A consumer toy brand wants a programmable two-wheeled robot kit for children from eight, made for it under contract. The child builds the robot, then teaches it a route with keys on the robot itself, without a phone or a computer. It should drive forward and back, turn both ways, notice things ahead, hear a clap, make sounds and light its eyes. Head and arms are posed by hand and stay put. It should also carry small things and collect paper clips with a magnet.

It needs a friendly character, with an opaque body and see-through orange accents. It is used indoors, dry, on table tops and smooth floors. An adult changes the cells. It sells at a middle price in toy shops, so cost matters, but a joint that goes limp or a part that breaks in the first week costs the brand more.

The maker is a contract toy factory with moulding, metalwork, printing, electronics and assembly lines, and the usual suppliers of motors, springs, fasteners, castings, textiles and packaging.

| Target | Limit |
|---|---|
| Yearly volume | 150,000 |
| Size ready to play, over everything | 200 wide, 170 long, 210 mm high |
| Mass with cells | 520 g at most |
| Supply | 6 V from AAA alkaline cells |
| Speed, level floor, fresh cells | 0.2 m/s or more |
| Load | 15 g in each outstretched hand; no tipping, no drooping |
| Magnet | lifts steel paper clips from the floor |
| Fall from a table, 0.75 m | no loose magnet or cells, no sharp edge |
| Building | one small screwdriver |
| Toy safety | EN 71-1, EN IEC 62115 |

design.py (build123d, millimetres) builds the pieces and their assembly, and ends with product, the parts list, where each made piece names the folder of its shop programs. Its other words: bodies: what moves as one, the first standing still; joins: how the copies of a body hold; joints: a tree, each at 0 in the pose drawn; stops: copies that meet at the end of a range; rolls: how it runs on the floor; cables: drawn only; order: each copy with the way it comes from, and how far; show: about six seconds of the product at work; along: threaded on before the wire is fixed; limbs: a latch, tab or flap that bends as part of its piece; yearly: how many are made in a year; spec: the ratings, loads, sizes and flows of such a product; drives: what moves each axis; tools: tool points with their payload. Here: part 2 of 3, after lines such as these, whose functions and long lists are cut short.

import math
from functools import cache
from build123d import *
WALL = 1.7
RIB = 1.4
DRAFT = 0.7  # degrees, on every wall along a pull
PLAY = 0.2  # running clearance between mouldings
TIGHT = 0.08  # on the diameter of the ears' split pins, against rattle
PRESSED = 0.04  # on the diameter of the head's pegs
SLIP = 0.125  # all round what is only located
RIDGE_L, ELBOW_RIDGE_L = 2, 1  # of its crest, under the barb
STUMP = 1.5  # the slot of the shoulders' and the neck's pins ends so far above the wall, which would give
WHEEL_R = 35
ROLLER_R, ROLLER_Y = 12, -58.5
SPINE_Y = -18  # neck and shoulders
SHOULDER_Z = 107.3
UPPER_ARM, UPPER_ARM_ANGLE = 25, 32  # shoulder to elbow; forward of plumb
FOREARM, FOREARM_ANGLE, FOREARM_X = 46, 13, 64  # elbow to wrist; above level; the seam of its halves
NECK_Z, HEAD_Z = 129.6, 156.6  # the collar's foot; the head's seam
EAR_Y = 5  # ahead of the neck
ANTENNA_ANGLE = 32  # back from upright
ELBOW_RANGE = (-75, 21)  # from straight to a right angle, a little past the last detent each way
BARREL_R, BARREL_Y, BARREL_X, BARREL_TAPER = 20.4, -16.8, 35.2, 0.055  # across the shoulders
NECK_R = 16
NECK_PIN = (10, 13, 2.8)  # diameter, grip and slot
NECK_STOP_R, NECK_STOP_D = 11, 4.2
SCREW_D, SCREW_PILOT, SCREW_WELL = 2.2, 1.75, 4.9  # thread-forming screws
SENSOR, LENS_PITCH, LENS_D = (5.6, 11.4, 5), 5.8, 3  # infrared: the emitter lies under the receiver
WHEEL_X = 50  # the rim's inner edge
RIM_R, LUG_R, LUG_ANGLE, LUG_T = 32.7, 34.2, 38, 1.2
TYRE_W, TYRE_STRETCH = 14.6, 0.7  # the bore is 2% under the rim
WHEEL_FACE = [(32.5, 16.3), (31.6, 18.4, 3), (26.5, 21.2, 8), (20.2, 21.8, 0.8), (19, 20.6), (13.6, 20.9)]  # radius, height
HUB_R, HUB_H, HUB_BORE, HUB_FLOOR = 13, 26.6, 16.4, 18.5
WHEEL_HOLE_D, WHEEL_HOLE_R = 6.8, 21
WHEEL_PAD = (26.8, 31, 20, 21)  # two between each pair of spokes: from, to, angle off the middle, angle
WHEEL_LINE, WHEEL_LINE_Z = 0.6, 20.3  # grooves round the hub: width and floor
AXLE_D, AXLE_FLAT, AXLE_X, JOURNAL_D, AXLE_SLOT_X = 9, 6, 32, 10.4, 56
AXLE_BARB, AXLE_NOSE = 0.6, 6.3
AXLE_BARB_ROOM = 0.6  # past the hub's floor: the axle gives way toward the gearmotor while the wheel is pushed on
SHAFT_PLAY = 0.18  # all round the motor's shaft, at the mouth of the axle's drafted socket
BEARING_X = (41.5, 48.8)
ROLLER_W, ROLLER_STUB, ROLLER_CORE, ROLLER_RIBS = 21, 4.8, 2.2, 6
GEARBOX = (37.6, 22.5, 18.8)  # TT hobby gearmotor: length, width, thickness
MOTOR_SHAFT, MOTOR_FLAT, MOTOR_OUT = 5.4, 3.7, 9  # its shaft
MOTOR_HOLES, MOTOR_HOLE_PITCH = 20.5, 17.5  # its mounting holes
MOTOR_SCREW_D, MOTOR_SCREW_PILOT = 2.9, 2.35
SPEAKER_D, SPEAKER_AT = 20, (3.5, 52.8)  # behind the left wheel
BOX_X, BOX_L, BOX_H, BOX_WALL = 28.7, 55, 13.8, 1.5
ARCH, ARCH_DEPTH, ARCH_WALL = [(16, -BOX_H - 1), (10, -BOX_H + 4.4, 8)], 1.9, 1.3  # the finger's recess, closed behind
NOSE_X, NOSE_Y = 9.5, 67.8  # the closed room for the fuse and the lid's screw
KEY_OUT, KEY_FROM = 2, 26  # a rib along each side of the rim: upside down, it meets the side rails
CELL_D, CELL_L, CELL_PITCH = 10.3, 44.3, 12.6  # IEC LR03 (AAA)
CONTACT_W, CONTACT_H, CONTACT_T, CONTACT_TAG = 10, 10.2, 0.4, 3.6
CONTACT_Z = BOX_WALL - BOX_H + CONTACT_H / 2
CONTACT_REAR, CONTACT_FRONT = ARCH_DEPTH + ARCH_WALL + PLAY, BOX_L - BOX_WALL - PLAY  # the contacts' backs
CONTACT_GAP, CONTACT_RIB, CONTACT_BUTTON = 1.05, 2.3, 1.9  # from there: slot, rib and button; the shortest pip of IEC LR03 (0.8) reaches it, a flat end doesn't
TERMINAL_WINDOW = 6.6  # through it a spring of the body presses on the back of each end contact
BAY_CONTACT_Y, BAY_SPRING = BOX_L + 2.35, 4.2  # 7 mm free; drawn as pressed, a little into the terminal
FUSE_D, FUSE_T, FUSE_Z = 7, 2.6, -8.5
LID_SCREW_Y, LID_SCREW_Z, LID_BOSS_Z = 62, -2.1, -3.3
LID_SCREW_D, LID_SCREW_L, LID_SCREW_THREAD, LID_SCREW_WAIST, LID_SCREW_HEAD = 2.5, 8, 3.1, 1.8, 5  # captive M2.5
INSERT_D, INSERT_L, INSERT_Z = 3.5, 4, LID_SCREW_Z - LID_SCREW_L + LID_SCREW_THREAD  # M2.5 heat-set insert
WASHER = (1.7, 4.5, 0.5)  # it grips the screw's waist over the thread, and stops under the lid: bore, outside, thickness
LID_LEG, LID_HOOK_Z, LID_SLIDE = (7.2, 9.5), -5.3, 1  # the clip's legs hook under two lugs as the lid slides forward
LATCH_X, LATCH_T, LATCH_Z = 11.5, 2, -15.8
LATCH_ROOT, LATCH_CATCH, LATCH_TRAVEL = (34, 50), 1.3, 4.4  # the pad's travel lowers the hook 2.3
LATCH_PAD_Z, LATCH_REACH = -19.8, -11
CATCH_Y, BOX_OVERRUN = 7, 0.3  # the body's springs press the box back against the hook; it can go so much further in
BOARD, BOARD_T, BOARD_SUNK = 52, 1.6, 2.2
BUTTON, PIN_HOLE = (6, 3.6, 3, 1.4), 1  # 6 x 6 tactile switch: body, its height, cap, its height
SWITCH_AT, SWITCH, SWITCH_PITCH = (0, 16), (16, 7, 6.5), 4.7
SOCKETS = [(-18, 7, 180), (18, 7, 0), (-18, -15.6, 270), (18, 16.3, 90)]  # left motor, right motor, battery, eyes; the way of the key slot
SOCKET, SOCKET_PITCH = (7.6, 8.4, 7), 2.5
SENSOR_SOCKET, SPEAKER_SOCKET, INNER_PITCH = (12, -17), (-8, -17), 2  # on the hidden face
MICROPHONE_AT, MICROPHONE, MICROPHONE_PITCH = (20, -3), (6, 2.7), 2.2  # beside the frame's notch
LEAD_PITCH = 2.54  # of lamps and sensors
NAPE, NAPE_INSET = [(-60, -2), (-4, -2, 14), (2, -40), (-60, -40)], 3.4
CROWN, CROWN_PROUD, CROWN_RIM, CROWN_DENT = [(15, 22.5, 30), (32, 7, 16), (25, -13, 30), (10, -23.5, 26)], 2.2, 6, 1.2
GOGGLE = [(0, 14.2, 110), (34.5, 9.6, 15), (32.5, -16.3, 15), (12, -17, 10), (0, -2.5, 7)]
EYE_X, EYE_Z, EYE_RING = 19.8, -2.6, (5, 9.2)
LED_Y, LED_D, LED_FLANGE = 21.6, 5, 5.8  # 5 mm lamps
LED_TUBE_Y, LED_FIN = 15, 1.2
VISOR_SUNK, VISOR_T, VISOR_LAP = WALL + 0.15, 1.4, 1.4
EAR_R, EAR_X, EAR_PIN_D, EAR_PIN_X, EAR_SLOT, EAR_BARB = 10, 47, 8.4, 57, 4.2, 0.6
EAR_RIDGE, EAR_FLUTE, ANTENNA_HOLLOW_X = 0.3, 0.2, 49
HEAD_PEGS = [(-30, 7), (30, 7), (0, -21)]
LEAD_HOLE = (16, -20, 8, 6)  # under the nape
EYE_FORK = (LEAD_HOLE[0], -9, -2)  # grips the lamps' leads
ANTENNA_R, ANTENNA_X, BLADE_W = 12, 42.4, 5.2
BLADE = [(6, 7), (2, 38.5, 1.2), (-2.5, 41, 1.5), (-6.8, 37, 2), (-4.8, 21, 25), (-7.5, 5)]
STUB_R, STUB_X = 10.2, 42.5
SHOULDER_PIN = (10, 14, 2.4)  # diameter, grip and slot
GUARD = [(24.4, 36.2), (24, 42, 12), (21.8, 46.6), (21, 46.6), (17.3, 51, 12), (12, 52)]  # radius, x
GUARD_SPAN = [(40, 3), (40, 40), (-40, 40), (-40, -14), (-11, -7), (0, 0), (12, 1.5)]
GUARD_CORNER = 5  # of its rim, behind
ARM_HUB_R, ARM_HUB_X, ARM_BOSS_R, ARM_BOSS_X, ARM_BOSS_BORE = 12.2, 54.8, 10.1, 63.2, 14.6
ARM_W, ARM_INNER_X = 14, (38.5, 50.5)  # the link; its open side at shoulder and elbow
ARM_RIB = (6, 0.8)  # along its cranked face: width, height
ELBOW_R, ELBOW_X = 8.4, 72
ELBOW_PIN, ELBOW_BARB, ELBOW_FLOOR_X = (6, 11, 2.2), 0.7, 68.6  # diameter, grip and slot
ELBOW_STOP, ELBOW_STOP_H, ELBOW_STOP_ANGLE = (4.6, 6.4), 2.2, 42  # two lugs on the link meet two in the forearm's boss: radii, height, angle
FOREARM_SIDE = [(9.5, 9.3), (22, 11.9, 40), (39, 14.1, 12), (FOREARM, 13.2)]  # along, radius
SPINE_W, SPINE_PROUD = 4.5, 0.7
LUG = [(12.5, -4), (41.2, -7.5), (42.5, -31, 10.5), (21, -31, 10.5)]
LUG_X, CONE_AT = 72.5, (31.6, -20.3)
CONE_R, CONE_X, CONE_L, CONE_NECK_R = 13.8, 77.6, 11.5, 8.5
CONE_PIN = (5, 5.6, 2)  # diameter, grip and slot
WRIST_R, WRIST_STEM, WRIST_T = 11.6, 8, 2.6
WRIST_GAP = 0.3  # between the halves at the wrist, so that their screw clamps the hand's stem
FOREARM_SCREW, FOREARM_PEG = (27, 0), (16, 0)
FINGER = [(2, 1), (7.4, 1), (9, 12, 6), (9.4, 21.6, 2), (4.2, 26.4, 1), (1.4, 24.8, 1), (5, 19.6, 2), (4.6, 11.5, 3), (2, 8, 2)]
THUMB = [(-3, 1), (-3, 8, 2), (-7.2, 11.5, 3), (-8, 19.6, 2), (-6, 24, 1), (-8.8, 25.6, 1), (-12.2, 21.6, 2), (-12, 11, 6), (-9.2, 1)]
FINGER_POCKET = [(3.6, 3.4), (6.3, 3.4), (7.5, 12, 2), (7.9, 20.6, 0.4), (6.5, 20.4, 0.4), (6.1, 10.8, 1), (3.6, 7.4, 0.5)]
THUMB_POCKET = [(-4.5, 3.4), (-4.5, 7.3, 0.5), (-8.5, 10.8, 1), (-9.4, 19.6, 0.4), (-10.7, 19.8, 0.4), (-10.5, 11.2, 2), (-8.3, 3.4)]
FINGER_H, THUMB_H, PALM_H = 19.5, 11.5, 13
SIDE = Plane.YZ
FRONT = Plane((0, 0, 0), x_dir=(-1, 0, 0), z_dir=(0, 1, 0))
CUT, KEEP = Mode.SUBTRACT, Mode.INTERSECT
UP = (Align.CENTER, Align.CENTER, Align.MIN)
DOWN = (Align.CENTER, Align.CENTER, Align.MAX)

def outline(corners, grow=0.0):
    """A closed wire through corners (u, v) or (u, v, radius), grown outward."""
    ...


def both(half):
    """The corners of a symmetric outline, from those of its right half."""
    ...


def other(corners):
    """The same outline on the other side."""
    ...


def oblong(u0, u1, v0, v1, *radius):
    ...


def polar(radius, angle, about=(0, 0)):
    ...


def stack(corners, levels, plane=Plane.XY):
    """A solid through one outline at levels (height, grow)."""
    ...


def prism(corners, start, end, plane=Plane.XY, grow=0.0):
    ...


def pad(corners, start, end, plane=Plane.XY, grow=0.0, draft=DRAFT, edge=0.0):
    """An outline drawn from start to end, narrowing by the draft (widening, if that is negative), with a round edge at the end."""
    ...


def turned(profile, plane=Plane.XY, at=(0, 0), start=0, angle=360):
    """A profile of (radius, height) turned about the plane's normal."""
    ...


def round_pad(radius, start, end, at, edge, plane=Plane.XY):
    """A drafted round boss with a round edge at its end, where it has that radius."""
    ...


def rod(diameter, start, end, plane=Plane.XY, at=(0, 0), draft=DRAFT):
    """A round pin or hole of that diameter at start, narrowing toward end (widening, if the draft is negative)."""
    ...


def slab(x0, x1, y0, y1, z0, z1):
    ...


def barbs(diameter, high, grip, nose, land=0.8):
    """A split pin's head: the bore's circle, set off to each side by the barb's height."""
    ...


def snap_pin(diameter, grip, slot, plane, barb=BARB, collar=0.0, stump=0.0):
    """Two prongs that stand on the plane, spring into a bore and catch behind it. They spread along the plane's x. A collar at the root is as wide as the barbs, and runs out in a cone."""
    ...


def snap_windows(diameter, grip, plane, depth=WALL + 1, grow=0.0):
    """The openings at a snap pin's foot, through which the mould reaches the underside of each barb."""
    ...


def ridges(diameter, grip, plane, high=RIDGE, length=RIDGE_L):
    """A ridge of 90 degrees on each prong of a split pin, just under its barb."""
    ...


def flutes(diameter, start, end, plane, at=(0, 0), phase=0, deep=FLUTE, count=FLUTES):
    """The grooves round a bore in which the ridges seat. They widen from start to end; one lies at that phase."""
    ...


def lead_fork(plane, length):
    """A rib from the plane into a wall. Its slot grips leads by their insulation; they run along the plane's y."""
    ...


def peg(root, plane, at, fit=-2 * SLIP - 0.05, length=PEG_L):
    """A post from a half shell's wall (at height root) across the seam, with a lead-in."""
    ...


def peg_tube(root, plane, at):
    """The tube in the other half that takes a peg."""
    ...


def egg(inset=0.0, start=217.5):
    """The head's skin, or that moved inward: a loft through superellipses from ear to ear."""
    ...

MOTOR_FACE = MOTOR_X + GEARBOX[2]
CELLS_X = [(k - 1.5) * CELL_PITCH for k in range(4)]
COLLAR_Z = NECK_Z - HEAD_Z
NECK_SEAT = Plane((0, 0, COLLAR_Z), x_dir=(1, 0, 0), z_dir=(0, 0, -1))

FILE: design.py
def ears(inset=0.0):
    side = [(EAR_R + 1.4 - inset, 30), (EAR_R + 1 - inset, ANTENNA_X - PLAY - inset - 0.2), (EAR_R - inset, ANTENNA_X - PLAY - inset), (EAR_R - inset, EAR_X - inset - 0.3, 0.5), (2, EAR_X - inset), (0, EAR_X - inset)]
    return turned([*((c[0], -c[1], *c[2:]) for c in reversed(side)), *side], SIDE, (EAR_Y, 0), start=40)


def crown(grow=0.0):
    """The outline of the plate on top of the head, with sloping sides."""
    return stack(both(CROWN), [(13, grow + 3), (29, grow - 5)])


@cache
def head_top_form(inset=0.0):
    with BuildPart() as form:
        add(egg(inset))
        if inset:
            add(crown(-inset - 1) & egg(inset + CROWN_DENT - CROWN_PROUD))
        else:
            add(crown() & egg(-CROWN_PROUD))
            add(stack(both(CROWN), [(17, -CROWN_RIM - 3), (29, -CROWN_RIM + 1)]) - egg(CROWN_DENT - CROWN_PROUD), mode=CUT)
        add(ears(inset))
    return form.part


@cache
def head_bottom_form(inset=0.0):
    with BuildPart() as form:
        add(egg(inset))
        add(prism(NAPE, -60, 60, SIDE, inset * 0.85) - egg(inset + NAPE_INSET, 97.5), mode=CUT)
        add(round_pad(NECK_R - inset, -14, COLLAR_Z + inset, (0, 0), max(1 - inset, 0.3)))
        add(ears(inset))
    return form.part


def goggle(grow=0.0):
    return prism(both(GOGGLE), 12, 40, FRONT, grow)


def ear_plane(side, way):
    return Plane((0, EAR_Y, 0), x_dir=(0, 0, way), z_dir=(side, 0, 0))


def ear_pins(way):
    """Half of each split pin, for the top (1) or the bottom (-1)."""
    with BuildPart() as pins:
        for side in (-1, 1):
            add(rod(EAR_PIN_D + TIGHT, EAR_X - 1, EAR_PIN_X, ear_plane(side, way), draft=0))
            add(ear_plane(side, way).location * barbs(EAR_PIN_D, EAR_BARB, EAR_PIN_X, 3.2, 0.6)[0])
        add(slab(-70, 70, -20, 20, *sorted((way * EAR_SLOT / 2, -way * 10))), mode=CUT)
    return pins.part


def ear_ridges(way):
    return [ridges(EAR_PIN_D, EAR_PIN_X, ear_plane(side, way), EAR_RIDGE)[0] for side in (-1, 1)]


def visor_ribs(way):
    """Hold the visor forward by its skirt."""
    return [pad(oblong(x - 5, x + 5, LED_TUBE_Y - RIB - 0.25, LED_TUBE_Y - 0.25), 0, way * 30, draft=-0.55) for x in (-EYE_X, EYE_X)]


def lamp_fins():
    """Each backs a lamp and parts its leads."""
    return [pad(oblong(x - LED_FIN / 2, x + LED_FIN / 2, LED_TUBE_Y - 1, LED_Y - 0.15), EYE_Z - 2, 30, draft=-0.55) for x in (-EYE_X, EYE_X)]


def make_head_top():
    with BuildPart() as top:
        add(head_top_form())
        add(head_top_form(WALL) - visor_ribs(1), mode=CUT)
        add(slab(-70, 70, -60, 60, -40, 0), mode=CUT)
        add(goggle(), mode=CUT)
        add([ear_pins(1), *ear_ridges(1)])
        add([fin & head_top_form(WALL / 2) for fin in lamp_fins()])
        add([peg_tube(30, Plane.XY, at) & head_top_form(WALL / 2) for at in HEAD_PEGS])
    return top.part


def lead_hole(grow=0.0):
    x, y, w, d = LEAD_HOLE
    return prism(oblong(x - w / 2, x + w / 2, y - d / 2, y + d / 2, 2), -30, -10, grow=grow)


def make_head_bottom():
    with BuildPart() as bottom:
        add(head_bottom_form())
        add(head_bottom_form(WALL) - visor_ribs(-1), mode=CUT)
        add(slab(-70, 70, -60, 60, 0, 40), mode=CUT)
        add([goggle(), lead_hole()], mode=CUT)
        add([ear_pins(-1), *ear_ridges(-1)])
        add(lead_fork(Plane(EYE_FORK, x_dir=(1, 0, 0), z_dir=(0, 0, -1)), 30) & head_bottom_form(WALL / 2))
        add([peg(-30, Plane.XY, at, PRESSED) & head_bottom_form(WALL / 2) for at in HEAD_PEGS])
        add(snap_pin(*NECK_PIN, NECK_SEAT, stump=STUMP))
        add(snap_windows(*NECK_PIN[:2], NECK_SEAT), mode=CUT)
        add(ridges(*NECK_PIN[:2], NECK_SEAT))
        add(rod(NECK_STOP_D, COLLAR_Z + 0.5, COLLAR_Z - 2.2, at=(0, -NECK_STOP_R), draft=0))
    return bottom.part


def visor_room():
    with BuildPart() as room:
        add(egg(VISOR_SUNK + VISOR_T))
        add(pad(both(GOGGLE), LED_TUBE_Y - 1, 40, FRONT, VISOR_LAP - 1.3), mode=KEEP)
        for x in (-EYE_X, EYE_X):
            add(rod(LED_FLANGE + 2.8, LED_TUBE_Y - 2, 35, FRONT, (x, EYE_Z), -DRAFT), mode=CUT)
    return room.part


def fin_slots(grow=0.0):
    """For the fins of the head."""
    return [pad(oblong(x - LED_FIN / 2 - 0.35, x + LED_FIN / 2 + 0.35, EYE_Z, 20), LED_Y + 0.25 + grow, LED_TUBE_Y - 1, FRONT, grow, -DRAFT) for x in (-EYE_X, EYE_X)]


def make_visor():
    with BuildPart() as rings:
        for x in (-EYE_X, EYE_X):
            add(turned(oblong(*EYE_RING, 10, 35), FRONT, (x, EYE_Z)))
        add(slab(-40, 40, 0, 40, EYE_Z - 1.4, EYE_Z + 1.4), mode=CUT)
        add(egg(VISOR_SUNK - 0.8), mode=KEEP)
    with BuildPart() as visor:
        add(egg(VISOR_SUNK))
        add(rings.part)
        add(pad(both(GOGGLE), LED_TUBE_Y, 40, FRONT, VISOR_LAP), mode=KEEP)
        add(visor_room(), mode=CUT)
        for x in (-EYE_X, EYE_X):
            add(turned([(0, LED_TUBE_Y - 1), (LED_FLANGE / 2 + 0.25, LED_TUBE_Y - 1), (LED_FLANGE / 2 + 0.1, LED_Y + 1), (LED_D / 2 + SLIP, LED_Y + 1), (LED_D / 2 + SLIP, LED_Y + 3.8), (LED_D / 2 + 1.2, 35), (0, 35)], FRONT, (x, EYE_Z)), mode=CUT)
        add(fin_slots(), mode=CUT)
    return visor.part


ANTENNA_HUB_X = ANTENNA_HOLLOW_X + 2.2


def make_right_antenna():
    r, end = EAR_PIN_D / 2, EAR_PIN_X - 0.1
    with BuildPart() as antenna:
        add(pad(BLADE, ANTENNA_X, ANTENNA_X + BLADE_W, SIDE, edge=0.8))
        add(pad(BLADE, ANTENNA_X - 1, ANTENNA_X + BLADE_W - 1.5, SIDE, -1.4) - rod(2 * ANTENNA_R, 0, 70, SIDE, draft=0), mode=CUT)
        add(turned([(0, ANTENNA_X), (ANTENNA_R + 0.1, ANTENNA_X), (ANTENNA_R, ANTENNA_HUB_X - 0.8, 1), (9.6, ANTENNA_HUB_X + 1.6), (6.6, ANTENNA_HUB_X + 1.8), (6.2, end, 0.6), (0, end)], SIDE))
        for k in range(19):  # grip ribs
            add(rod(1.4, ANTENNA_X, ANTENNA_X + 3, SIDE, polar(ANTENNA_R - 0.2, 135 + 15 * k), 0))
        add(turned([(0, ANTENNA_X - 1), (EAR_R + 0.35, ANTENNA_X - 1), (EAR_R + PLAY, ANTENNA_HOLLOW_X + PLAY), (r + 1.6, ANTENNA_HOLLOW_X + 1.6), (r + 0.1, ANTENNA_HOLLOW_X + 2.6), (r, end - 2.5), (r, end + 1), (0, end + 1)], SIDE), mode=CUT)
        add(flutes(EAR_PIN_D, end + 0.5, ANTENNA_HOLLOW_X, SIDE, phase=90 - ANTENNA_ANGLE, deep=EAR_FLUTE), mode=CUT)
    return antenna.part


def mirrored(part):
    with BuildPart() as twin:
        add(part)
        mirror(about=Plane.YZ, mode=Mode.REPLACE)
    return twin.part


def make_left_antenna():
    return mirrored(make_right_antenna())


def make_led():
    with BuildPart() as led:
        Cylinder(LED_D / 2, 8.6, align=UP)
        fillet(led.edges().group_by(Axis.Z)[-1], 2.4)
        Cylinder(LED_FLANGE / 2, 1, align=UP)
        with GridLocations(LEAD_PITCH, 1, 2, 1):
            Box(0.5, 0.5, 4, align=DOWN)
    return led.part


# ======== arms: x is that of the product, the origin lies on the joint's axis

ELBOW_AT = (0, -UPPER_ARM)
ARM_FACE_X = FOREARM_X - PLAY


def link_face(inset=0.0):
    """All that lies inboard of the link's cranked outer face, seen from the front."""
    return prism([(-20, 30), (ARM_HUB_X - 1, 30), (ARM_HUB_X - 1, -9), (ARM_FACE_X, ELBOW_R - UPPER_ARM + 0.5), (ARM_FACE_X, -50), (-20, -50)], -40, 40, Plane.XZ, -inset)


def link(inset=0.0):
    """The link between shoulder and elbow, before its inner faces are cut."""
    draft = -DRAFT if not inset else DRAFT
    with BuildPart() as body:
        add(pad(oblong(-ARM_W / 2, ARM_W / 2, -UPPER_ARM, -6), 30, 70, SIDE, -inset + (0.4 if inset else -0.3), draft))
        add(rod(2 * (ELBOW_R - inset + (0.4 if inset else -0.4)), 30, 70, SIDE, ELBOW_AT, draft))
        add(link_face(inset), mode=KEEP)
    return body.part


def guard_span(grow=0.0):
    """The guard reaches from level in front to below the shoulder behind."""
    return pad([polar(math.hypot(u, v), math.degrees(math.atan2(v, u)) - UPPER_ARM_ANGLE) for u, v in GUARD_SPAN], 30, 60, SIDE, grow)


def guard_dome(inset=0.0):
    if not inset:
        return turned([(0, GUARD[0][1]), *GUARD, (0, GUARD[-1][1])], SIDE, start=-70)
    (r0, x0), (r1, x1, _), _, (r3, x3), (r4, x4, _), (r5, x5) = GUARD
    return turned([(0, 30), (r0 - inset + 0.3, 30), (r1 - inset - 0.1, x1 + 0.5, 9), (r4 - 0.6 * inset, x4 - 0.8 * inset, 10), (r5 - 2, x5 - inset), (0, x5 - inset)], SIDE, start=-70)

def guard_corner(grow=0.0):
    """What is taken from the guard's rim to round its rear corner."""
    far, near = (Vector(0, *polar(math.hypot(u, v), math.degrees(math.atan2(v, u)) - UPPER_ARM_ANGLE)) for u, v in GUARD_SPAN[3:5])
    rim, r, end = GUARD[0][1], GUARD_CORNER, Plane(near, x_dir=(1, 0, 0), z_dir=far - near)
    return prism(oblong(rim - 2, rim + r - 0.5, -r + 0.5, 2), 6, 20, end) - rod(2 * (r - grow), 5, 21, end, (rim + r - 0.15, -r - 0.05), 0)


def elbow_lugs():
    """On the link's closed face; between them the forearm's stops have the elbow's range."""
    start = FOREARM_ANGLE - UPPER_ARM_ANGLE + ELBOW_RANGE[1] + ELBOW_STOP_ANGLE / 2
    section = oblong(*ELBOW_STOP, ARM_FACE_X - 0.5, ARM_FACE_X + ELBOW_STOP_H)
    return [turned(section, SIDE, ELBOW_AT, start + turn, 180 - ELBOW_RANGE[1] + ELBOW_RANGE[0] - ELBOW_STOP_ANGLE) for turn in (0, 180)]


def make_right_upper_arm():
    bore, end = SHOULDER_PIN[0] / 2, STUB_X + SHOULDER_PIN[1] - 0.1
    eye, deep = ELBOW_PIN[0] / 2, ELBOW_FLOOR_X - ELBOW_PIN[1] + 0.1
    with BuildPart() as arm:
        add(link())
        add(pad(oblong(-ARM_RIB[0] / 2, ARM_RIB[0] / 2, ELBOW_R - UPPER_ARM, -9), ARM_HUB_X - 3, ARM_FACE_X - 0.3, SIDE, draft=3) & link_face(-ARM_RIB[1]))
        add(link(WALL), mode=CUT)
        add(prism([(0, 30), (ARM_INNER_X[0], 30), (ARM_INNER_X[0], -9), (ARM_INNER_X[1], ELBOW_R - UPPER_ARM - 2), (ARM_INNER_X[1], -50), (0, -50)], -40, 40, Plane.XZ), mode=CUT)
        add(((guard_dome() - guard_dome(WALL)) & guard_span()) - guard_corner())
        add(turned([(0, BARREL_X + 0.3), (ARM_HUB_R - 0.3, BARREL_X + 0.3), (ARM_HUB_R, ARM_HUB_X - 1.5), (ARM_HUB_R - 0.1, ARM_HUB_X, 0.8), (ARM_BOSS_R + 0.2, ARM_HUB_X), (ARM_BOSS_R, ARM_BOSS_X, 0.8), (ARM_BOSS_BORE / 2, ARM_BOSS_X, 0.6), (ARM_BOSS_BORE / 2 - 0.2, end), (0, end)], SIDE, start=100))
        add(turned([(0, 30), (STUB_R + 0.35, 30), (STUB_R + 0.05, ARM_HUB_X - WALL), (bore + RIB + 0.1, ARM_HUB_X - WALL), (bore + RIB, STUB_X + 4), (bore + 0.6, STUB_X + 4), (bore + 0.1, STUB_X + 4.6), (bore, end - 2.5), (bore, 70), (0, 70)], SIDE, start=100), mode=CUT)
        add(rod(2 * (eye + 1.3), ARM_FACE_X - 1, deep, SIDE, ELBOW_AT))
        add(turned([(0, deep - 1), (eye, deep - 1), (eye, deep + 2.5), (eye + 0.1, ARM_FACE_X - 0.5), (eye + 0.8, ARM_FACE_X + 0.3), (0, ARM_FACE_X + 0.3)], SIDE, ELBOW_AT), mode=CUT)
        add(elbow_lugs())
        add([flutes(2 * bore, end + 0.5, STUB_X + 3, SIDE, phase=-UPPER_ARM_ANGLE), flutes(2 * eye, deep - 0.5, ARM_FACE_X + 0.1, SIDE, ELBOW_AT, 90 + FOREARM_ANGLE - UPPER_ARM_ANGLE)], mode=CUT)
    return arm.part


def make_left_upper_arm():
    return mirrored(make_right_upper_arm())


ALONG = Plane((FOREARM_X, 0, 0), x_dir=(0, 0, 1), z_dir=(0, 1, 0))  # the forearm's own axis
CONE_SEAT = Plane((CONE_X, *CONE_AT), x_dir=(0, 1, 0), z_dir=(1, 0, 0))
ELBOW_SEAT = Plane((ELBOW_FLOOR_X, 0, 0), x_dir=(0, 0, 1), z_dir=(-1, 0, 0))


def forearm_form(way, inset=0.0):
    """The forearm's bulb with its flat spine, on the outer (1) or inner (-1) side of the seam."""
    (y0, r0), *middle, (y1, r1) = FOREARM_SIDE
    side = [(r0 - inset + 0.3 * inset, y0 + inset), *((c[1] - inset, c[0], c[2]) for c in middle), (r1 - inset, y1 - inset - 0.6, max(1.5 - inset, 0.4))]
    spine = [(min(c[0], FOREARM - 0.7), c[1] + SPINE_PROUD, *c[2:]) for c in FOREARM_SIDE]
    with BuildPart() as form:
        add(turned([(0, y0 + inset - 0.4), *side, (0, y1 - inset)], ALONG, start=-90 * way))
        if not inset:
            add(pad([*spine, *((c[0], -c[1], *c[2:]) for c in reversed(spine))], FOREARM_X - way, FOREARM_X + way * SPINE_W, SIDE, -0.05, 3, 0.6))
    return form.part


@cache
def outer_forearm_form(inset=0.0):
    with BuildPart() as form:
        add(forearm_form(1, inset))
        add(pad(LUG, FOREARM_X - 2, LUG_X - inset, SIDE, -inset, 2, 2.2 - inset))
        add(round_pad(CONE_NECK_R - inset, LUG_X - 4, CONE_X - inset, CONE_AT, 0.5, SIDE))
        top = ELBOW_FLOOR_X + WALL - inset
        add(pad(oblong(0, 14, -6.6, 6.6), FOREARM_X - 3, top - 0.2, SIDE, -inset))
        add(round_pad(ELBOW_R - inset, FOREARM_X - 2.5, top if inset else ELBOW_X, (0, 0), 0.9, SIDE))
    return form.part


def wrist_bore(grow=0.0):
    return rod(WRIST_STEM + 2 * grow, FOREARM - 4, FOREARM + 1, ALONG, draft=0)


def make_right_outer_forearm():
    with BuildPart() as forearm:
        add(outer_forearm_form())
        add(outer_forearm_form(WALL), mode=CUT)
        add(slab(0, FOREARM_X, -20, 60, -50, 30), mode=CUT)
        add(turned([(0, ELBOW_FLOOR_X + WALL), (4.6, ELBOW_FLOOR_X + WALL), (5.6, ELBOW_X + 0.1), (0, ELBOW_X + 0.1)], SIDE), mode=CUT)
        add([snap_pin(*ELBOW_PIN, ELBOW_SEAT, ELBOW_BARB, ELBOW_FLOOR_X - FOREARM_X), *ridges(*ELBOW_PIN[:2], ELBOW_SEAT, length=ELBOW_RIDGE_L)])
        inner, outer = ELBOW_STOP
        add(turned([(outer + PLAY, FOREARM_X + 0.3), (ELBOW_R - 0.7, FOREARM_X + 0.3), (ELBOW_R - 0.65, ELBOW_FLOOR_X + 0.5), (outer + PLAY - 0.06, ELBOW_FLOOR_X + 0.5)], SIDE, start=70))
        for turn in (0, 180):  # stops
            add(turned([(inner + 0.1, FOREARM_X + 0.3), (outer + 0.6, FOREARM_X + 0.3), (outer + 0.6, ELBOW_FLOOR_X + 0.5), (inner, ELBOW_FLOOR_X + 0.5)], SIDE, start=turn - ELBOW_STOP_ANGLE / 2, angle=ELBOW_STOP_ANGLE))
        add(wrist_bore(), mode=CUT)
        add(rod(2.3 * SCREW_D, FOREARM_X, 90, SIDE, FOREARM_SCREW, -DRAFT) & forearm_form(1, WALL / 2))
        add(rod(SCREW_PILOT, FOREARM_X - 1, FOREARM_X + 10.3, SIDE, FOREARM_SCREW, 0.6), mode=CUT)
        add(peg_tube(20, SIDE.offset(FOREARM_X), FOREARM_PEG) & forearm_form(1, WALL / 2))
        add(snap_pin(*CONE_PIN, CONE_SEAT, 0.4))
        add(snap_windows(*CONE_PIN[:2], CONE_SEAT), mode=CUT)
    return forearm.part


def make_left_outer_forearm():
    return mirrored(make_right_outer_forearm())


def forearm_well(grow=0.0):
    return rod(SCREW_WELL + 0.4 + 2 * grow, FOREARM_X - (0 if grow else WALL), 45, SIDE, FOREARM_SCREW, -DRAFT)


def make_right_inner_forearm():
    with BuildPart() as forearm:
        add(forearm_form(-1))
        add(prism(LUG, FOREARM_X - 1.3, FOREARM_X + 1, SIDE, -1))
        add(forearm_form(-1, WALL) - forearm_well(RIB), mode=CUT)
        add(prism([(FOREARM_X, -20), (FOREARM_X, 12), (FOREARM_X - WRIST_GAP, FOREARM + 1), (100, FOREARM + 1), (100, -20)], -50, 30), mode=CUT)
        add([wrist_bore(), forearm_well(), rod(SCREW_D + 0.3, 55, 70, SIDE, FOREARM_SCREW, 0)], mode=CUT)
        add(peg(-20, SIDE.offset(FOREARM_X), FOREARM_PEG) & forearm_form(-1, WALL / 2))
    return forearm.part


def make_left_inner_forearm():
    return mirrored(make_right_inner_forearm())


def make_hand():
    """Along y from the wrist; the long finger lies at +x."""
    stem, neck = WRIST_STEM / 2, -WALL - 0.35
    with BuildPart() as hand:
        for corners, height in ((FINGER, FINGER_H), (THUMB, THUMB_H), (oblong(-5, 5, 1, 7, 1), PALM_H)):
            for way in (-1, 1):
                add(pad(corners, 0, way * height / 2, draft=1.5))
        for corners in (FINGER, THUMB):  # the bead along the parting
            add(prism(corners, -0.6, 0.6, grow=0.4))
        for corners in (FINGER_POCKET, THUMB_POCKET, oblong(-3.1, 2.2, 3.4, 5.6, 0.4)):
            for way in (-1, 1):
                add(pad(corners, way * 0.8, way * 12, draft=-DRAFT), mode=CUT)
        add(turned([(0, neck - 1.6), (stem + 1.2, neck - 1.6), (stem + 1.6, neck), (stem, neck), (stem, 0), (WRIST_R, 0.3), (WRIST_R - 0.3, WRIST_T, 1), (0, WRIST_T + 0.4)], FRONT))
        for way in (-1, 1):
            add(pad(oblong(-1.5, 1.5, -6, 0.1), way * 0.8, way * 8, draft=-DRAFT), mode=CUT)  # cores the stem
    return hand.part


def make_cone():
    """Along z from its seat on the forearm's lug."""
    bore, hub = CONE_PIN[0] / 2, CONE_PIN[1] - 0.1
    with BuildPart() as cone:
        with BuildSketch(Plane.XZ):
            add(Face(outline([(bore + 0.4, 0), (CONE_NECK_R + 0.6, 0), (CONE_R - 0.4, 3.4, 2), (CONE_R, CONE_L), (CONE_R - 1.3, CONE_L), (CONE_R - 1.8, 4.2, 1), (CONE_NECK_R, 1.6), (bore + 1.6, 1.6), (bore + 1.4, hub), (bore, hub), (bore, hub - 2.5), (bore + 0.08, 0.3)])))
        revolve(axis=Axis.Z)
        for k in range(8):
            fin = pad(oblong(bore + 0.8, CONE_R - 0.9, -0.6, 0.6), 0.8, CONE_L) & turned([(bore + 0.5, 0.5), (CONE_NECK_R, 0.8), (CONE_R - 1, 3.8), (CONE_R - 0.7, CONE_L - 0.3), (CONE_R - 1.6, CONE_L - 0.3), (bore + 1.6, 3.6), (bore + 0.5, 3.6)], start=180)
            add(Rot(0, 0, 45 * k) * fin)
    return cone.part


# ======== wheels: z points outward from the rim's inner edge, x down

TYRE_Z = LUG_T + 0.1
SLEEVE_R = AXLE_D / 2 + 1.7
WHEEL_INSIDE = [(SLEEVE_R, -1), (SLEEVE_R + 0.2, HUB_FLOOR - WALL), (HUB_BORE / 2 + 1.3, HUB_FLOOR - WALL), (HUB_BORE / 2 + 1.5, HUB_H - 4), (HUB_R - 2.1, HUB_H - 4), (HUB_R - 1.7, 18.9), (25.8, 18.9, 6), (RIM_R - 2.1, 16.6, 2), (RIM_R - 1.8, -1)]
WHEEL_HOLES = [polar(WHEEL_HOLE_R, 180 + 120 * k) for k in range(3)]


def wheel_dish(lift=0.0):
    """The body under the wheel's face, or under that face moved outward."""
    return turned([(0, 10), (RIM_R - 2, 10), *((c[0] - 0.4, c[1] + lift, *c[2:]) for c in WHEEL_FACE[:3]), (WHEEL_FACE[3][0], WHEEL_FACE[3][1] + lift), (0, WHEEL_FACE[3][1] + lift)], start=10)


def wheel_lines():
    """The grooves between two spokes: a radial line, and on each side of it an arc that ends in a bar."""
    def bar(inner, outer, angle):
        return Rot(0, 0, angle) * slab(inner, outer, -WHEEL_LINE / 2, WHEEL_LINE / 2, WHEEL_LINE_Z, 23)

    with BuildPart() as lines:
        add(bar(14, 18.6, 0))
        for way in (-1, 1):
            add(turned(oblong(16.2, 16.2 + WHEEL_LINE, WHEEL_LINE_Z, 23), start=22 * way - 15, angle=30))
            add(bar(15.2, 17.8, 37 * way))
    return lines.part


def make_wheel():
    top = TYRE_Z + TYRE_W + 0.1
    with BuildPart() as wheel:
        with BuildSketch(Plane.XZ):
            add(Face(outline([(0, -1), (SLEEVE_R - 0.1, -1), (SLEEVE_R + 0.1, 0), (RIM_R, 0), *WHEEL_FACE, (HUB_R, 22), (HUB_R - 0.6, HUB_H - 1.6, 3), (HUB_R - 2.2, HUB_H, 1), (HUB_BORE / 2, HUB_H, 0.8), (HUB_BORE / 2 - 0.2, HUB_FLOOR), (0, HUB_FLOOR)])))
        revolve(axis=Axis.Z)
        for k in range(3):
            add(Rot(0, 0, 180 + 120 * k) * (prism([(13.2, -3), (20, -5.5, 5), (30, -7), (30, 7), (20, 5.5, 5), (13.2, 3)], 15, 30) & wheel_dish(0.9)))
            inner, outer, off, angle = WHEEL_PAD
            for way in (-1, 1):
                add(turned(oblong(inner, outer, 15, 30), start=120 * k + way * off - angle / 2, angle=angle) & wheel_dish(0.8))
            add(Rot(0, 0, 120 * k) * wheel_lines(), mode=CUT)
        with BuildPart(mode=Mode.PRIVATE) as room:
            add(turned(WHEEL_INSIDE))
            add([rod(WHEEL_HOLE_D + 2.6, 8.5, 25, at=at, draft=-DRAFT) for at in WHEEL_HOLES], mode=CUT)
            add([Rot(0, 0, 120 * k) * pad(oblong(0, RIM_R, -0.55, 0.55), 5, 25, draft=-0.55) for k in range(3)], mode=CUT)  # ribs
        add(room.part, mode=CUT)
        add([rod(WHEEL_HOLE_D - 0.3, 10, 25, at=at, draft=-DRAFT) for at in WHEEL_HOLES], mode=CUT)
        for k in range(4):  # lugs keep the tyre on; those of the two sides take turns, so that both draw
            add(turned([(RIM_R - 1, 0.3), (RIM_R + 0.03, 0.3), (RIM_R + 0.2, top), (LUG_R, top), (LUG_R - 0.2, top + LUG_T, 0.6), (RIM_R - 1.5, top + LUG_T + 0.6)], start=90 * k + 45 - LUG_ANGLE / 2, angle=LUG_ANGLE))
            add(turned([(RIM_R - 1, 0), (LUG_R, 0), (LUG_R - 0.1, LUG_T), (RIM_R - 1, LUG_T)], start=90 * k - LUG_ANGLE / 2, angle=LUG_ANGLE))
        add(axle_bore(), mode=CUT)
    return wheel.part


def axle_bore(grow=0.0):
    with BuildPart() as bore:
        add(turned([(0, -2), (AXLE_D / 2 + 1.7 + grow, -2), (AXLE_D / 2 + 0.25 + grow, -0.5), (AXLE_D / 2 + 0.05 + grow, HUB_FLOOR + 0.5), (0, HUB_FLOOR + 0.5)]))
        add(pad(oblong(-AXLE_FLAT / 2, AXLE_FLAT / 2, -9, 9), -3, HUB_FLOOR + 1, grow=0.28 + grow, draft=0.6), mode=KEEP)
    return bore.part


def make_tyre():
    with BuildPart() as tyre:
        with BuildSketch(Plane.XZ):
            with BuildLine():
                Polyline((WHEEL_R - 0.7, 0), (RIM_R - TYRE_STRETCH, 0), (RIM_R - TYRE_STRETCH, TYRE_W), (WHEEL_R - 0.7, TYRE_W))  # the bore as moulded, the tread as fitted
                ThreePointArc((WHEEL_R - 0.7, TYRE_W), (WHEEL_R, TYRE_W / 2), (WHEEL_R - 0.7, 0))
            make_face()
        revolve(axis=Axis.Z)
    return tyre.part


def axle_socket():
    """For the gearmotor's flatted shaft, on which it slides, and on as a core."""
    deep = MOTOR_FACE + MOTOR_OUT + 0.3 - AXLE_X
    with BuildPart() as socket:
        add(rod(MOTOR_SHAFT + 2 * SHAFT_PLAY, -1, deep) & pad(oblong(-MOTOR_FLAT / 2, MOTOR_FLAT / 2, -5, 5), -1, deep, grow=SHAFT_PLAY))
        add(rod(MOTOR_SHAFT + 2.2, -1, 0.6, draft=45) & rod(MOTOR_SHAFT + 1, -1, 0.6, draft=0))
        add(rod(MOTOR_FLAT - 0.1, deep - 1, AXLE_SLOT_X - AXLE_X - 2))
    return socket.part


def make_axle():
    """Along z from its inner end."""
    r, journal = AXLE_D / 2, JOURNAL_D / 2
    collar, flats, catch = (x - AXLE_X for x in (BEARING_X[0] - PLAY, BEARING_X[1], WHEEL_X + HUB_FLOOR + AXLE_BARB_ROOM))
    with BuildPart() as axle:
        with BuildSketch(Plane.XZ):
            Polygon((0, 0), (r - 0.3, 0), (r - 0.3, collar - 2), (journal + 1.6, collar - 2), (journal + 1.6, collar), (journal, collar), (journal, flats - 0.4), (journal - 0.4, flats), (r, flats),
                    (r, catch), (r + AXLE_BARB, catch), (r + AXLE_BARB, catch + 1.5), (r - 0.8, catch + AXLE_NOSE), (0, catch + AXLE_NOSE), align=None)
        revolve(axis=Axis.Z)
        add([slab(AXLE_FLAT / 2, 9, -9, 9, flats, 60), slab(-9, -AXLE_FLAT / 2, -9, 9, flats, 60)], mode=CUT)
        add(prism(oblong(-1.2, 1.2, AXLE_SLOT_X - AXLE_X, 60, 1), -9, 9, SIDE), mode=CUT)
        add(axle_socket(), mode=CUT)
    return axle.part


def make_roller():
    w, stub = ROLLER_W / 2, ROLLER_STUB / 2
    half = [(ROLLER_R - 0.1, 2.4), (ROLLER_R - 0.7, 2.6), (ROLLER_R - 1, w - 2.5, 8), (ROLLER_R - 2, w), (ROLLER_R - 3.4, w), (ROLLER_R - 3.55, 0.9), (stub + 0.2, 0.9), (stub, w + 5), (stub - 0.75, w + 6), (0, w + 6)]
    with BuildPart() as roller:
        with BuildSketch(Plane.XZ):
            add(Face(outline([*((c[0], -c[1], *c[2:]) for c in reversed(half)), (ROLLER_R, 0), *half])))
        revolve(axis=Axis.Z)
        for way in (-1, 1):  # ribs brace each cored stub up to its seat
            add([Rot(0, 0, 360 * k / ROLLER_RIBS) * pad(oblong(stub - 0.4, ROLLER_R - 2.6, -0.62, 0.62), 0, way * (w - 0.4), draft=0.6) for k in range(ROLLER_RIBS)])
            add(rod(ROLLER_CORE, way * (w + 6), way * 3, draft=0.6), mode=CUT)
    return roller.part


# ======== battery box and latch

BOX_FLOOR = BOX_WALL - BOX_H
BOX_PLAN = both([(BOX_X, 0, 2), (BOX_X, BOX_L, 2), (NOSE_X, BOX_L, 1), (NOSE_X, NOSE_Y, 5)])
LID_SCREW_AT = (0, LID_SCREW_Y)


def box_form(inset=0.0):
    """From the rim down."""
    return pad(BOX_PLAN, -BOX_WALL + inset, inset - BOX_H, grow=-inset, draft=1, edge=max(1.2 - inset, 0))


def finger_arch(grow=0.0):
    return prism(both(ARCH), -3, 6, FRONT, grow) & pad(oblong(-25, 25, -5, ARCH_DEPTH + grow), -BOX_H - 3, 0)


def wall_notches(grow=0.0):
    """In the front wall: a window behind each end contact, and a way for the tags of the middle two."""
    sizes = [(TERMINAL_WINDOW / 2, CONTACT_Z - TERMINAL_WINDOW / 2), (1.6, -BOX_WALL - 1.2)]
    return [pad(oblong(x - half, x + half, CONTACT_FRONT - 0.5, BOX_L + 0.8), foot - grow, 0, grow=grow, draft=-DRAFT) for x, (half, foot) in zip(CELLS_X, sizes + sizes[::-1])]


def make_battery_box():
    def rib(x, half, y0, y1, high=8):
        return pad(oblong(x - half, x + half, y0, y1), BOX_FLOOR - 0.5, BOX_FLOOR + high, draft=0.55)

    with BuildPart() as box:
        add(box_form())
        add([pad(oblong(side * (BOX_X - 1), side * (BOX_X + KEY_OUT), KEY_FROM, BOX_L - 2, 0.6), -BOX_WALL, -BOX_WALL - 1.7) for side in (-1, 1)])
        add(box_form(BOX_WALL), mode=CUT)
        add(finger_arch(ARCH_WALL) & box_form(BOX_WALL / 2))
        add(rib(0, NOSE_X, BOX_L - BOX_WALL - 0.15, BOX_L - 0.15, BOX_H - 2 * BOX_WALL))  # parts the nose from the cells
        for k in range(-2, 3):  # ribs between the cells, and slots for the contacts
            x = k * CELL_PITCH
            add(rib(x, 0.65, CONTACT_REAR + 8, CONTACT_FRONT - 8, 5))
            add([rib(x, 2.2, CONTACT_FRONT - CONTACT_GAP, CONTACT_FRONT - CONTACT_RIB), rib(x, 1.2, CONTACT_FRONT + 0.8, CONTACT_FRONT - 1.5)])
            if k % 2 == 0:
                add([rib(x, 2.2, CONTACT_REAR + CONTACT_GAP, CONTACT_REAR + CONTACT_RIB), rib(x, 1.2, BOX_WALL - 0.5, CONTACT_REAR + 1.5)])
        add([rib(x, 0.75, BOX_WALL - 0.5, CONTACT_REAR - 0.1) for x in CELLS_X])  # back the rear contacts
        add([rod(7.2, LID_BOSS_Z, BOX_FLOOR - 0.5, at=LID_SCREW_AT, draft=-DRAFT), rib(0, 2, LID_SCREW_Y, NOSE_Y - 0.8, LID_BOSS_Z - BOX_FLOOR - 1)])
        add(turned([(0, INSERT_Z - INSERT_L - 1), (INSERT_D / 2, INSERT_Z - INSERT_L - 1), (INSERT_D / 2, INSERT_Z), (WASHER[1] / 2 + 0.15, INSERT_Z), (WASHER[1] / 2 + 0.25, 0), (0, 0)], at=LID_SCREW_AT), mode=CUT)
        add([finger_arch(), *wall_notches()], mode=CUT)
        add(prism([(CATCH_Y, -BOX_H + 0.5), (CATCH_Y, LATCH_Z + PLAY), (CATCH_Y + 1, LATCH_Z + PLAY), (CATCH_Y + 5, -BOX_H + 0.5)], -6, 6, SIDE))  # the latch's catch
        add([pad(oblong(side * LID_LEG[0], side * LID_LEG[1], 0.1 - LID_SLIDE, 1), -BOX_WALL, LID_HOOK_Z + 0.1, grow=-0.05, draft=1) for side in (-1, 1)])  # lugs for the lid's hooks
    return box.part


def hook_windows(grow=0.0):
    """Over the hooks of the lid's clip."""
    return [pad(oblong(side * (LID_LEG[0] - 0.1), side * (LID_LEG[1] + 0.3), -LID_SLIDE, 0.1), LID_HOOK_Z, 1, grow=grow, draft=-DRAFT) for side in (-1, 1)]


def make_battery_lid():
    with BuildPart() as lid:
        add(pad(BOX_PLAN, -BOX_WALL, 0, edge=0.6))
        add(rod(LID_SCREW_HEAD + 2.8, -BOX_WALL + 0.2, LID_BOSS_Z, at=LID_SCREW_AT))  # the screw's well
        add([rod(LID_SCREW_HEAD + 0.4, LID_SCREW_Z, 1, at=LID_SCREW_AT, draft=-DRAFT), rod(LID_SCREW_D + 0.2, LID_BOSS_Z - 1, 0, at=LID_SCREW_AT, draft=0)], mode=CUT)
        inner, outer = LID_LEG
        add(pad(oblong(-outer, outer, -LID_SLIDE - BOX_WALL, 1, 0.6), 0, -7.5, draft=0.55) - slab(-20, 20, -0.15, 5, -10, -BOX_WALL))  # the clip over the rear wall
        add(prism(both([(inner + 0.4, -9), (inner + 0.1, -2.2, 1)]), -4, -0.1, FRONT), mode=CUT)
        add(hook_windows(), mode=CUT)
        for side in (-1, 1):  # ribs that locate it
            add(prism(oblong(side * (BOX_X - BOX_WALL - 0.2), side * (BOX_X - BOX_WALL - 1.4), 8, BOX_L - 8), -BOX_WALL + 0.2, -BOX_WALL - 2))
    return lid.part


def make_latch():
    under, hook = LATCH_Z - LATCH_T, LATCH_Z + PLAY + LATCH_CATCH
    thumb = [(-LATCH_X, 0), (-LATCH_X, LATCH_REACH, 8), (LATCH_X, LATCH_REACH, 8), (LATCH_X, 0)]
    with BuildPart() as latch:
        add(prism([(LATCH_ROOT[1], LATCH_Z), (0.8, LATCH_Z, 1.5), (-1.6, LATCH_PAD_Z), (-1.6, LATCH_PAD_Z - LATCH_T), (-0.3, LATCH_PAD_Z - LATCH_T), (2.2, under, 0.5), (LATCH_ROOT[1], under)], -LATCH_X, LATCH_X, SIDE))
        add(pad(thumb, LATCH_PAD_Z - LATCH_T, LATCH_PAD_Z + 2, edge=0.8) & slab(-20, 20, -30, -0.6, -40, 0))
        add(pad([(c[0], c[1] or 1.1, *c[2:]) for c in thumb], LATCH_PAD_Z, LATCH_PAD_Z + 3, grow=-1.8, draft=-3) & prism([(-1.6, LATCH_PAD_Z), (0.8, LATCH_Z), (-30, LATCH_Z), (-30, LATCH_PAD_Z)], -20, 20, SIDE), mode=CUT)
        tab = both([(LATCH_X + 4, under), (LATCH_X + 5, under + 0.3), (LATCH_X + 5, LATCH_Z - 0.5), (LATCH_X + 4, LATCH_Z)])
        add(prism(oblong(-LATCH_X - 5, LATCH_X + 5, *LATCH_ROOT, 0.8), under, LATCH_Z) & prism(tab, 0, BOX_L, FRONT))  # root, with lead-ins
        add(prism([(CATCH_Y, LATCH_Z - 0.5), (CATCH_Y, hook), (CATCH_Y - 0.8, hook), (2, LATCH_Z - 0.5)], -6, 6, SIDE))  # hook
    return latch.part


# ======== board and bought parts

def socket_pins(u, v, angle):
    return [polar(SOCKET_PITCH / 2, angle + turn, (u, v)) for turn in (90, -90)]


SWITCH_PINS = [(SWITCH_AT[0] + k * SWITCH_PITCH, SWITCH_AT[1]) for k in (-1, 0, 1)]


def make_board():
    with BuildPart() as board:
        with BuildSketch():
            RectangleRounded(BOARD, BOARD, 1)
            with Locations(*SWITCH_PINS, *(pin for socket in SOCKETS for pin in socket_pins(*socket))):
                Circle(PIN_HOLE / 2, mode=CUT)
        extrude(amount=BOARD_T)
    return board.part


def make_button():
    side, high, cap, rise = BUTTON
    with BuildPart() as button:
        Box(side, side, high, align=UP)
        Cylinder(cap / 2, high + rise, align=UP)
    return button.part


def make_slide_switch():
    with BuildPart() as switch:
        Box(*SWITCH, align=UP)
        Box(3.6, 3.2, SWITCH[2] + 4.5, align=UP)
        with GridLocations(SWITCH_PITCH, 1, 3, 1):
            Box(0.6, 0.6, BOARD_T + 1.2, align=DOWN)
    return switch.part


def make_socket():
    """Its key slot lies at +x."""
    w, d, high = SOCKET
    with BuildPart() as socket:
        Box(w, d, high, align=UP)
        with Locations((0, 0, high)):
            Box(w - 1.4, d - 1.4, high - 1.5, align=DOWN, mode=CUT)
        with Locations((w / 2, 0, high)):
            Box(2, 3.4, 3.5, align=DOWN, mode=CUT)
        with GridLocations(1, SOCKET_PITCH, 1, 2):
            Box(0.64, 0.64, BOARD_T + 1.2, align=DOWN)
    return socket.part


def make_plug():
    """On the floor of its socket."""
    w, d, high = SOCKET
    with BuildPart() as plug:
        Box(w - 1.4, d - 1.4, high - 2.5, align=UP)
        with Locations((w / 2 - 0.7, 0, 2.1)):
            Box(1.2, 3, high - 4.6, align=UP)  # key
    return plug.part


def inner_socket(ways):
    """A surface-mounted socket."""
    with BuildPart() as socket:  # drawn in one with its plug
        Box((ways + 2) * INNER_PITCH, 5, 6, align=UP)
        Box((ways + 1) * INNER_PITCH, 3.6, 7.5, align=UP)
    return socket.part


def make_sensor_socket():
    return inner_socket(8)


def make_speaker_socket():
    return inner_socket(2)


def make_microphone():
    """A capsule with its cloth."""
    d, high = MICROPHONE
    with BuildPart() as microphone:
        Cylinder(d / 2, high, align=UP)
        fillet(microphone.edges().group_by(Axis.Z)[-1], 0.25)
        Cylinder(2.2, high + 0.2, align=UP)
    return microphone.part


SPEAKER_RIM, SPEAKER_RIM_H, SPEAKER_TRAY, SPEAKER_FLOOR, SPEAKER_CUP, SPEAKER_H = 1.6, 0.5, 2, 14.6, 10, 4
SPEAKER_TAGS = [(side * SPEAKER_CUP / 10, -(SPEAKER_FLOOR + SPEAKER_CUP) / 4, -SPEAKER_TRAY - 1.1) for side in (-1, 1)]

def make_speaker():
    """The basket; the front of the gasket on its rim lies on z = 0."""
    a, b, g = SPEAKER_D / 2 - SPEAKER_RIM - 0.8, SPEAKER_FLOOR / 2, -SPEAKER_RIM_H
    with BuildPart() as basket:
        with BuildSketch(Plane.XZ):
            with BuildLine():
                Polyline((0, -SPEAKER_TRAY), (b, -SPEAKER_TRAY), (a, g), (SPEAKER_D / 2, g), (SPEAKER_D / 2, g - 0.5), (a + 0.5, g - 0.5), (b + 0.4, -SPEAKER_TRAY - 0.5), (0, -SPEAKER_TRAY - 0.5), close=True)
            make_face()
        revolve(axis=Axis.Z)
        with PolarLocations((SPEAKER_CUP + SPEAKER_FLOOR) / 4, 6):
            Cylinder(0.8, 100, mode=CUT)
        with Locations((0, 0, -SPEAKER_H)):
            Cylinder(SPEAKER_CUP / 2, SPEAKER_H - SPEAKER_TRAY, align=UP)  # the magnet in its cup
        fillet(basket.edges().group_by(Axis.Z)[0], 0.5)
    return basket.part


def make_speaker_cone():
    a, g, c = SPEAKER_D / 2 - SPEAKER_RIM, -SPEAKER_RIM_H, SPEAKER_CUP * 0.36
    roll, low = 0.07 * SPEAKER_D, -SPEAKER_TRAY + 0.6
    with BuildPart() as cone:
        with BuildSketch(Plane.XZ):
            with BuildLine():
                for up in (0, 0.25):
                    Line((a - 0.02, g + up), (a - 0.8, g + up))
                    ThreePointArc((a - 0.8, g + up), (a - 0.8 - roll / 2, g + up + 0.1 * roll), (a - 0.8 - roll, g + up))
                    Line((a - 0.8 - roll, g + up), (c, low + up))
                    ThreePointArc((c, low + up), (c / 2, low + up + 0.19 * c), (0, low + up + 0.25 * c))
                Line((a - 0.02, g), (a - 0.02, g + 0.25))
                Line((0, low + 0.25 * c), (0, low + 0.25 * c + 0.25))
            make_face()
        revolve(axis=Axis.Z)
    return cone.part


def make_speaker_gasket():
    with BuildPart() as gasket:
        Cylinder(SPEAKER_D / 2, SPEAKER_RIM_H, align=DOWN)
        Cylinder(SPEAKER_D / 2 - SPEAKER_RIM, SPEAKER_RIM_H, align=DOWN, mode=CUT)
    return gasket.part


def make_speaker_terminals():
    wide = (SPEAKER_FLOOR - SPEAKER_CUP) / 2 - 0.6
    with BuildPart() as terminals:
        with Locations((0, SPEAKER_TAGS[0][1], -SPEAKER_TRAY - 0.5)):
            Box(SPEAKER_CUP * 0.38, wide, 0.6, align=DOWN)
        with Locations(*SPEAKER_TAGS):
            Cylinder(wide * 0.4, 0.2, align=DOWN)
    return terminals.part


def make_sensor():
    """The holder's front lies on z = 0."""
    with BuildPart() as sensor:
        Box(*SENSOR, align=DOWN)
        with GridLocations(1, LENS_PITCH, 1, 2):
            Cylinder(LENS_D / 2, 2, align=UP)
        fillet(sensor.edges().group_by(Axis.Z)[-1], 1.3)
        with GridLocations(LEAD_PITCH, LENS_PITCH, 2, 2):
            Box(0.5, 0.5, SENSOR[2] + 2, align=DOWN)
    return sensor.part


def make_cell():
    with BuildPart() as cell:
        Cylinder(CELL_D / 2, CELL_L - 1.2, align=UP)
        chamfer(cell.edges().filter_by(GeomType.CIRCLE), 0.4)
        Cylinder(1.85, CELL_L, align=UP)
    return cell.part


CONTACT_SPRING = CONTACT_FRONT - CONTACT_REAR - CONTACT_BUTTON - CELL_L + 0.3  # 7 mm free; drawn as pressed, a little into the cell


def contact(springs, buttons, tag=False, pressed=CONTACT_SPRING):
    """A plated strip whose back lies on z = 0, with conical springs and buttons at those x; y is up."""
    places = [*springs, *buttons]
    with BuildPart() as strip:
        for x in places:
            with Locations((x, 0)):
                Box(CONTACT_W, CONTACT_H, CONTACT_T, align=UP)
                with GridLocations(CONTACT_W - 0.8, 1, 2, 1):
                    Box(0.8, 4, CONTACT_GAP + 0.2, align=UP)  # sprung lances that wedge it in its slot
        if len(places) > 1:
            Box(CELL_PITCH, CONTACT_H, CONTACT_T, align=UP)
        if tag:
            with Locations((0, CONTACT_H / 2 - CONTACT_T / 2, 0)):
                Box(2.6, CONTACT_T, CONTACT_TAG, align=DOWN)
        for x in buttons:
            add(turned([(0, 0.2), (2.6, 0.2), (1.8, CONTACT_BUTTON), (0, CONTACT_BUTTON)], at=(x, 0)))
        for x in springs:  # a coil of wire, drawn as the cone that it fills
            add(turned([(3, 0.2), (3.6, 0.2), (2.2, pressed), (1.6, pressed)], at=(x, 0)))
    return strip.part


def make_bridge_contact():
    return contact([-CELL_PITCH / 2], [CELL_PITCH / 2])


def make_plus_contact():
    return contact([], [0], tag=True)


def make_minus_contact():
    return contact([0], [], tag=True)


def make_plus_terminal():
    return contact([], [0])


def make_minus_terminal():
    return contact([0], [])


def make_bay_contact():
    return contact([0], [], tag=True, pressed=BAY_SPRING)


def make_fuse():
    """A disc about z, whose leads are bent up to the tags of the two middle contacts; y is up."""
    tag = CONTACT_Z + CONTACT_H / 2 - CONTACT_T - FUSE_Z
    with BuildPart() as fuse:
        Cylinder(FUSE_D / 2, FUSE_T)
        fillet(fuse.edges().filter_by(GeomType.CIRCLE), 0.8)
        for side in (list, other):  # round wire, drawn square
            add(prism(side([(2, 1), (2.5, 1), (2.5, tag - 1.6), (5.4, tag - 0.5), (7.2, tag - 0.5), (7.2, tag), (5.3, tag), (2, tag - 1.25)]), -0.5, 0))
    return fuse.part


def make_lid_screw():
    d, length, head = LID_SCREW_D, LID_SCREW_L, LID_SCREW_HEAD
    waist, high = LID_SCREW_THREAD - length, -LID_SCREW_Z
    with BuildPart() as screw:
        with BuildSketch(Plane.XZ):
            Polygon((0, -length), (d / 2 - 0.3, -length), (d / 2, 0.3 - length), (d / 2, waist), (LID_SCREW_WAIST / 2, waist), (LID_SCREW_WAIST / 2, 0), (head / 2, 0), (head / 2, 0.45 * high), (0.3 * head, high), (0, high), align=None)
        revolve(axis=Axis.Z)
        with Locations((0, 0, high)):
            Box(0.55 * head, 0.5, high / 2, align=DOWN, mode=CUT)
            Box(0.5, 0.55 * head, high / 2, align=DOWN, mode=CUT)
    return screw.part


def make_lid_insert():
    with BuildPart() as insert:
        Cylinder(INSERT_D / 2, INSERT_L, align=DOWN)
        Cylinder(LID_SCREW_D / 2, INSERT_L, align=DOWN, mode=CUT)
    return insert.part


def make_retaining_washer():
    bore, outside, thick = WASHER
    with BuildPart() as washer:
        Cylinder(outside / 2, thick, align=UP)
        Cylinder(bore / 2, thick, align=UP, mode=CUT)
    return washer.part


def tapping_screw(d, length, head, high):
    with BuildPart() as screw:
        with BuildSketch(Plane.XZ):
            Polygon((0, -length), (0.2, -length), (d / 2, 0.8 * d - length), (d / 2, 0), (head / 2, 0), (head / 2, 0.58 * high), (head / 3, high), (0, high), align=None)
        revolve(axis=Axis.Z)
        with Locations((0, 0, high)):
            Box(0.55 * head, 0.5, high / 2, align=DOWN, mode=CUT)
            Box(0.5, 0.55 * head, high / 2, align=DOWN, mode=CUT)
    return screw.part


def make_screw():
    return tapping_screw(SCREW_D, 9.5, 4.2, 1.8)


def make_motor_screw():
    return tapping_screw(MOTOR_SCREW_D, 25, 5.5, 2.4)


MOTOR_LUG, MOTOR_END = 14.3, -52  # TT hobby gearmotor: its front lug's hole, and the motor's rear


def make_gearbox():
    """The shaft is the z axis; the motor lies at -x."""
    length, width, thick = GEARBOX
    with BuildPart() as box:
        with Locations((-7.5, 0, 0)):
            Box(length, width, thick, align=UP)
        fillet(box.edges().filter_by(Axis.Z).group_by(Axis.X)[-1], 5)
        fillet(box.edges().filter_by(Axis.Z).group_by(Axis.X)[0], 1.5)
        chamfer(box.faces().sort_by(Axis.Z)[-1].edges() + box.faces().sort_by(Axis.Z)[0].edges(), 0.5)
        with BuildSketch(Plane.XY.offset(thick / 2 + 2)):
            with Locations((-7.5, 0)):
                Rectangle(50, 50)
                RectangleRounded(length - 0.6, width - 0.6, 4.7, mode=CUT)
        extrude(amount=0.3, mode=CUT)  # the seam of its halves
        with Locations((MOTOR_LUG - 3, 0, thick / 2)):
            Box(6, 5.4, 3)
        with Locations((MOTOR_LUG, 0, thick / 2)):
            Cylinder(2.7, 3)
            Cylinder(1.5, 4, mode=CUT)
        with Locations((0, 0, thick)):
            Cylinder(4.5, 0.8)  # ring round the shaft
        with Locations((-11, 0, -1)):
            Cylinder(2, 2)  # locating peg
        with Locations((-16, width / 2 - 0.1, thick / 2), (-16, 0.1 - width / 2, thick / 2)):
            Box(2, 1.8, 3)  # hooks for the strap
        with Locations((-MOTOR_HOLES, MOTOR_HOLE_PITCH / 2), (-MOTOR_HOLES, -MOTOR_HOLE_PITCH / 2)):
            Cylinder(1.5, 3 * thick, mode=CUT)
        Cylinder(MOTOR_SHAFT / 2 + 0.1, 3 * thick, mode=CUT)
    return box.part


MOTOR_SEAT, MOTOR_TABS = Pos(0, 0, GEARBOX[2] / 2), [(MOTOR_END + 4, 0, side * 8.2) for side in (-1, 1)]


def make_motor():
    """Along x, in the gearbox's frame."""
    with BuildPart() as motor:
        with BuildSketch(Plane.YZ.offset(-26.3)):
            Circle(10.1)
            Rectangle(21, 15.1, mode=KEEP)
        extrude(amount=MOTOR_END + 28.3)
        with BuildSketch(Plane.YZ.offset(MOTOR_END + 2)):
            Circle(5)  # rear bearing
        extrude(amount=-1)
        with Locations(*MOTOR_TABS):
            Box(0.4, 2.2, 2)
    return motor.part.moved(MOTOR_SEAT)


def make_motor_strap():
    end, width, middle = MOTOR_END - 1, GEARBOX[1], GEARBOX[2] / 2
    with BuildPart() as strap:
        with Locations(((end - 14) / 2, 0, middle)):
            Box(-14 - end, width + 1.8, 5.4)
        with Locations((end + 31, 0, middle)):
            Box(60, width + 0.2, 6, mode=CUT)
        with Locations((-16, 0, middle)):
            Box(2.4, width + 4, 3.4, mode=CUT)  # windows that catch the hooks
    return strap.part


def make_motor_shaft():
    thick = GEARBOX[2]
    with BuildPart() as shaft:
        with BuildSketch():
            Circle(MOTOR_SHAFT / 2)
            Rectangle(MOTOR_FLAT, MOTOR_SHAFT, mode=KEEP)
        extrude(amount=thick + MOTOR_OUT)
        with Locations((0, 0, thick / 2)):
            Cylinder(MOTOR_SHAFT / 2, thick - 1)  # round in its bearings
        with Locations((0, 0, thick + MOTOR_OUT), (0, 0, 0)):
            Cylinder(0.9, 14, mode=CUT)
    return shaft.part


# ======== places

LEFT, RIGHT = -1, 1
SIDES = (LEFT, RIGHT)  # copies 1 and 2
HEAD_AT = Pos(0, SPINE_Y, HEAD_Z)
ANTENNA_AT = HEAD_AT * Pos(0, EAR_Y) * Rot(ANTENNA_ANGLE, 0, 0)
UPPER_ARM_AT = Pos(0, SPINE_Y, SHOULDER_Z) * Rot(UPPER_ARM_ANGLE, 0, 0)
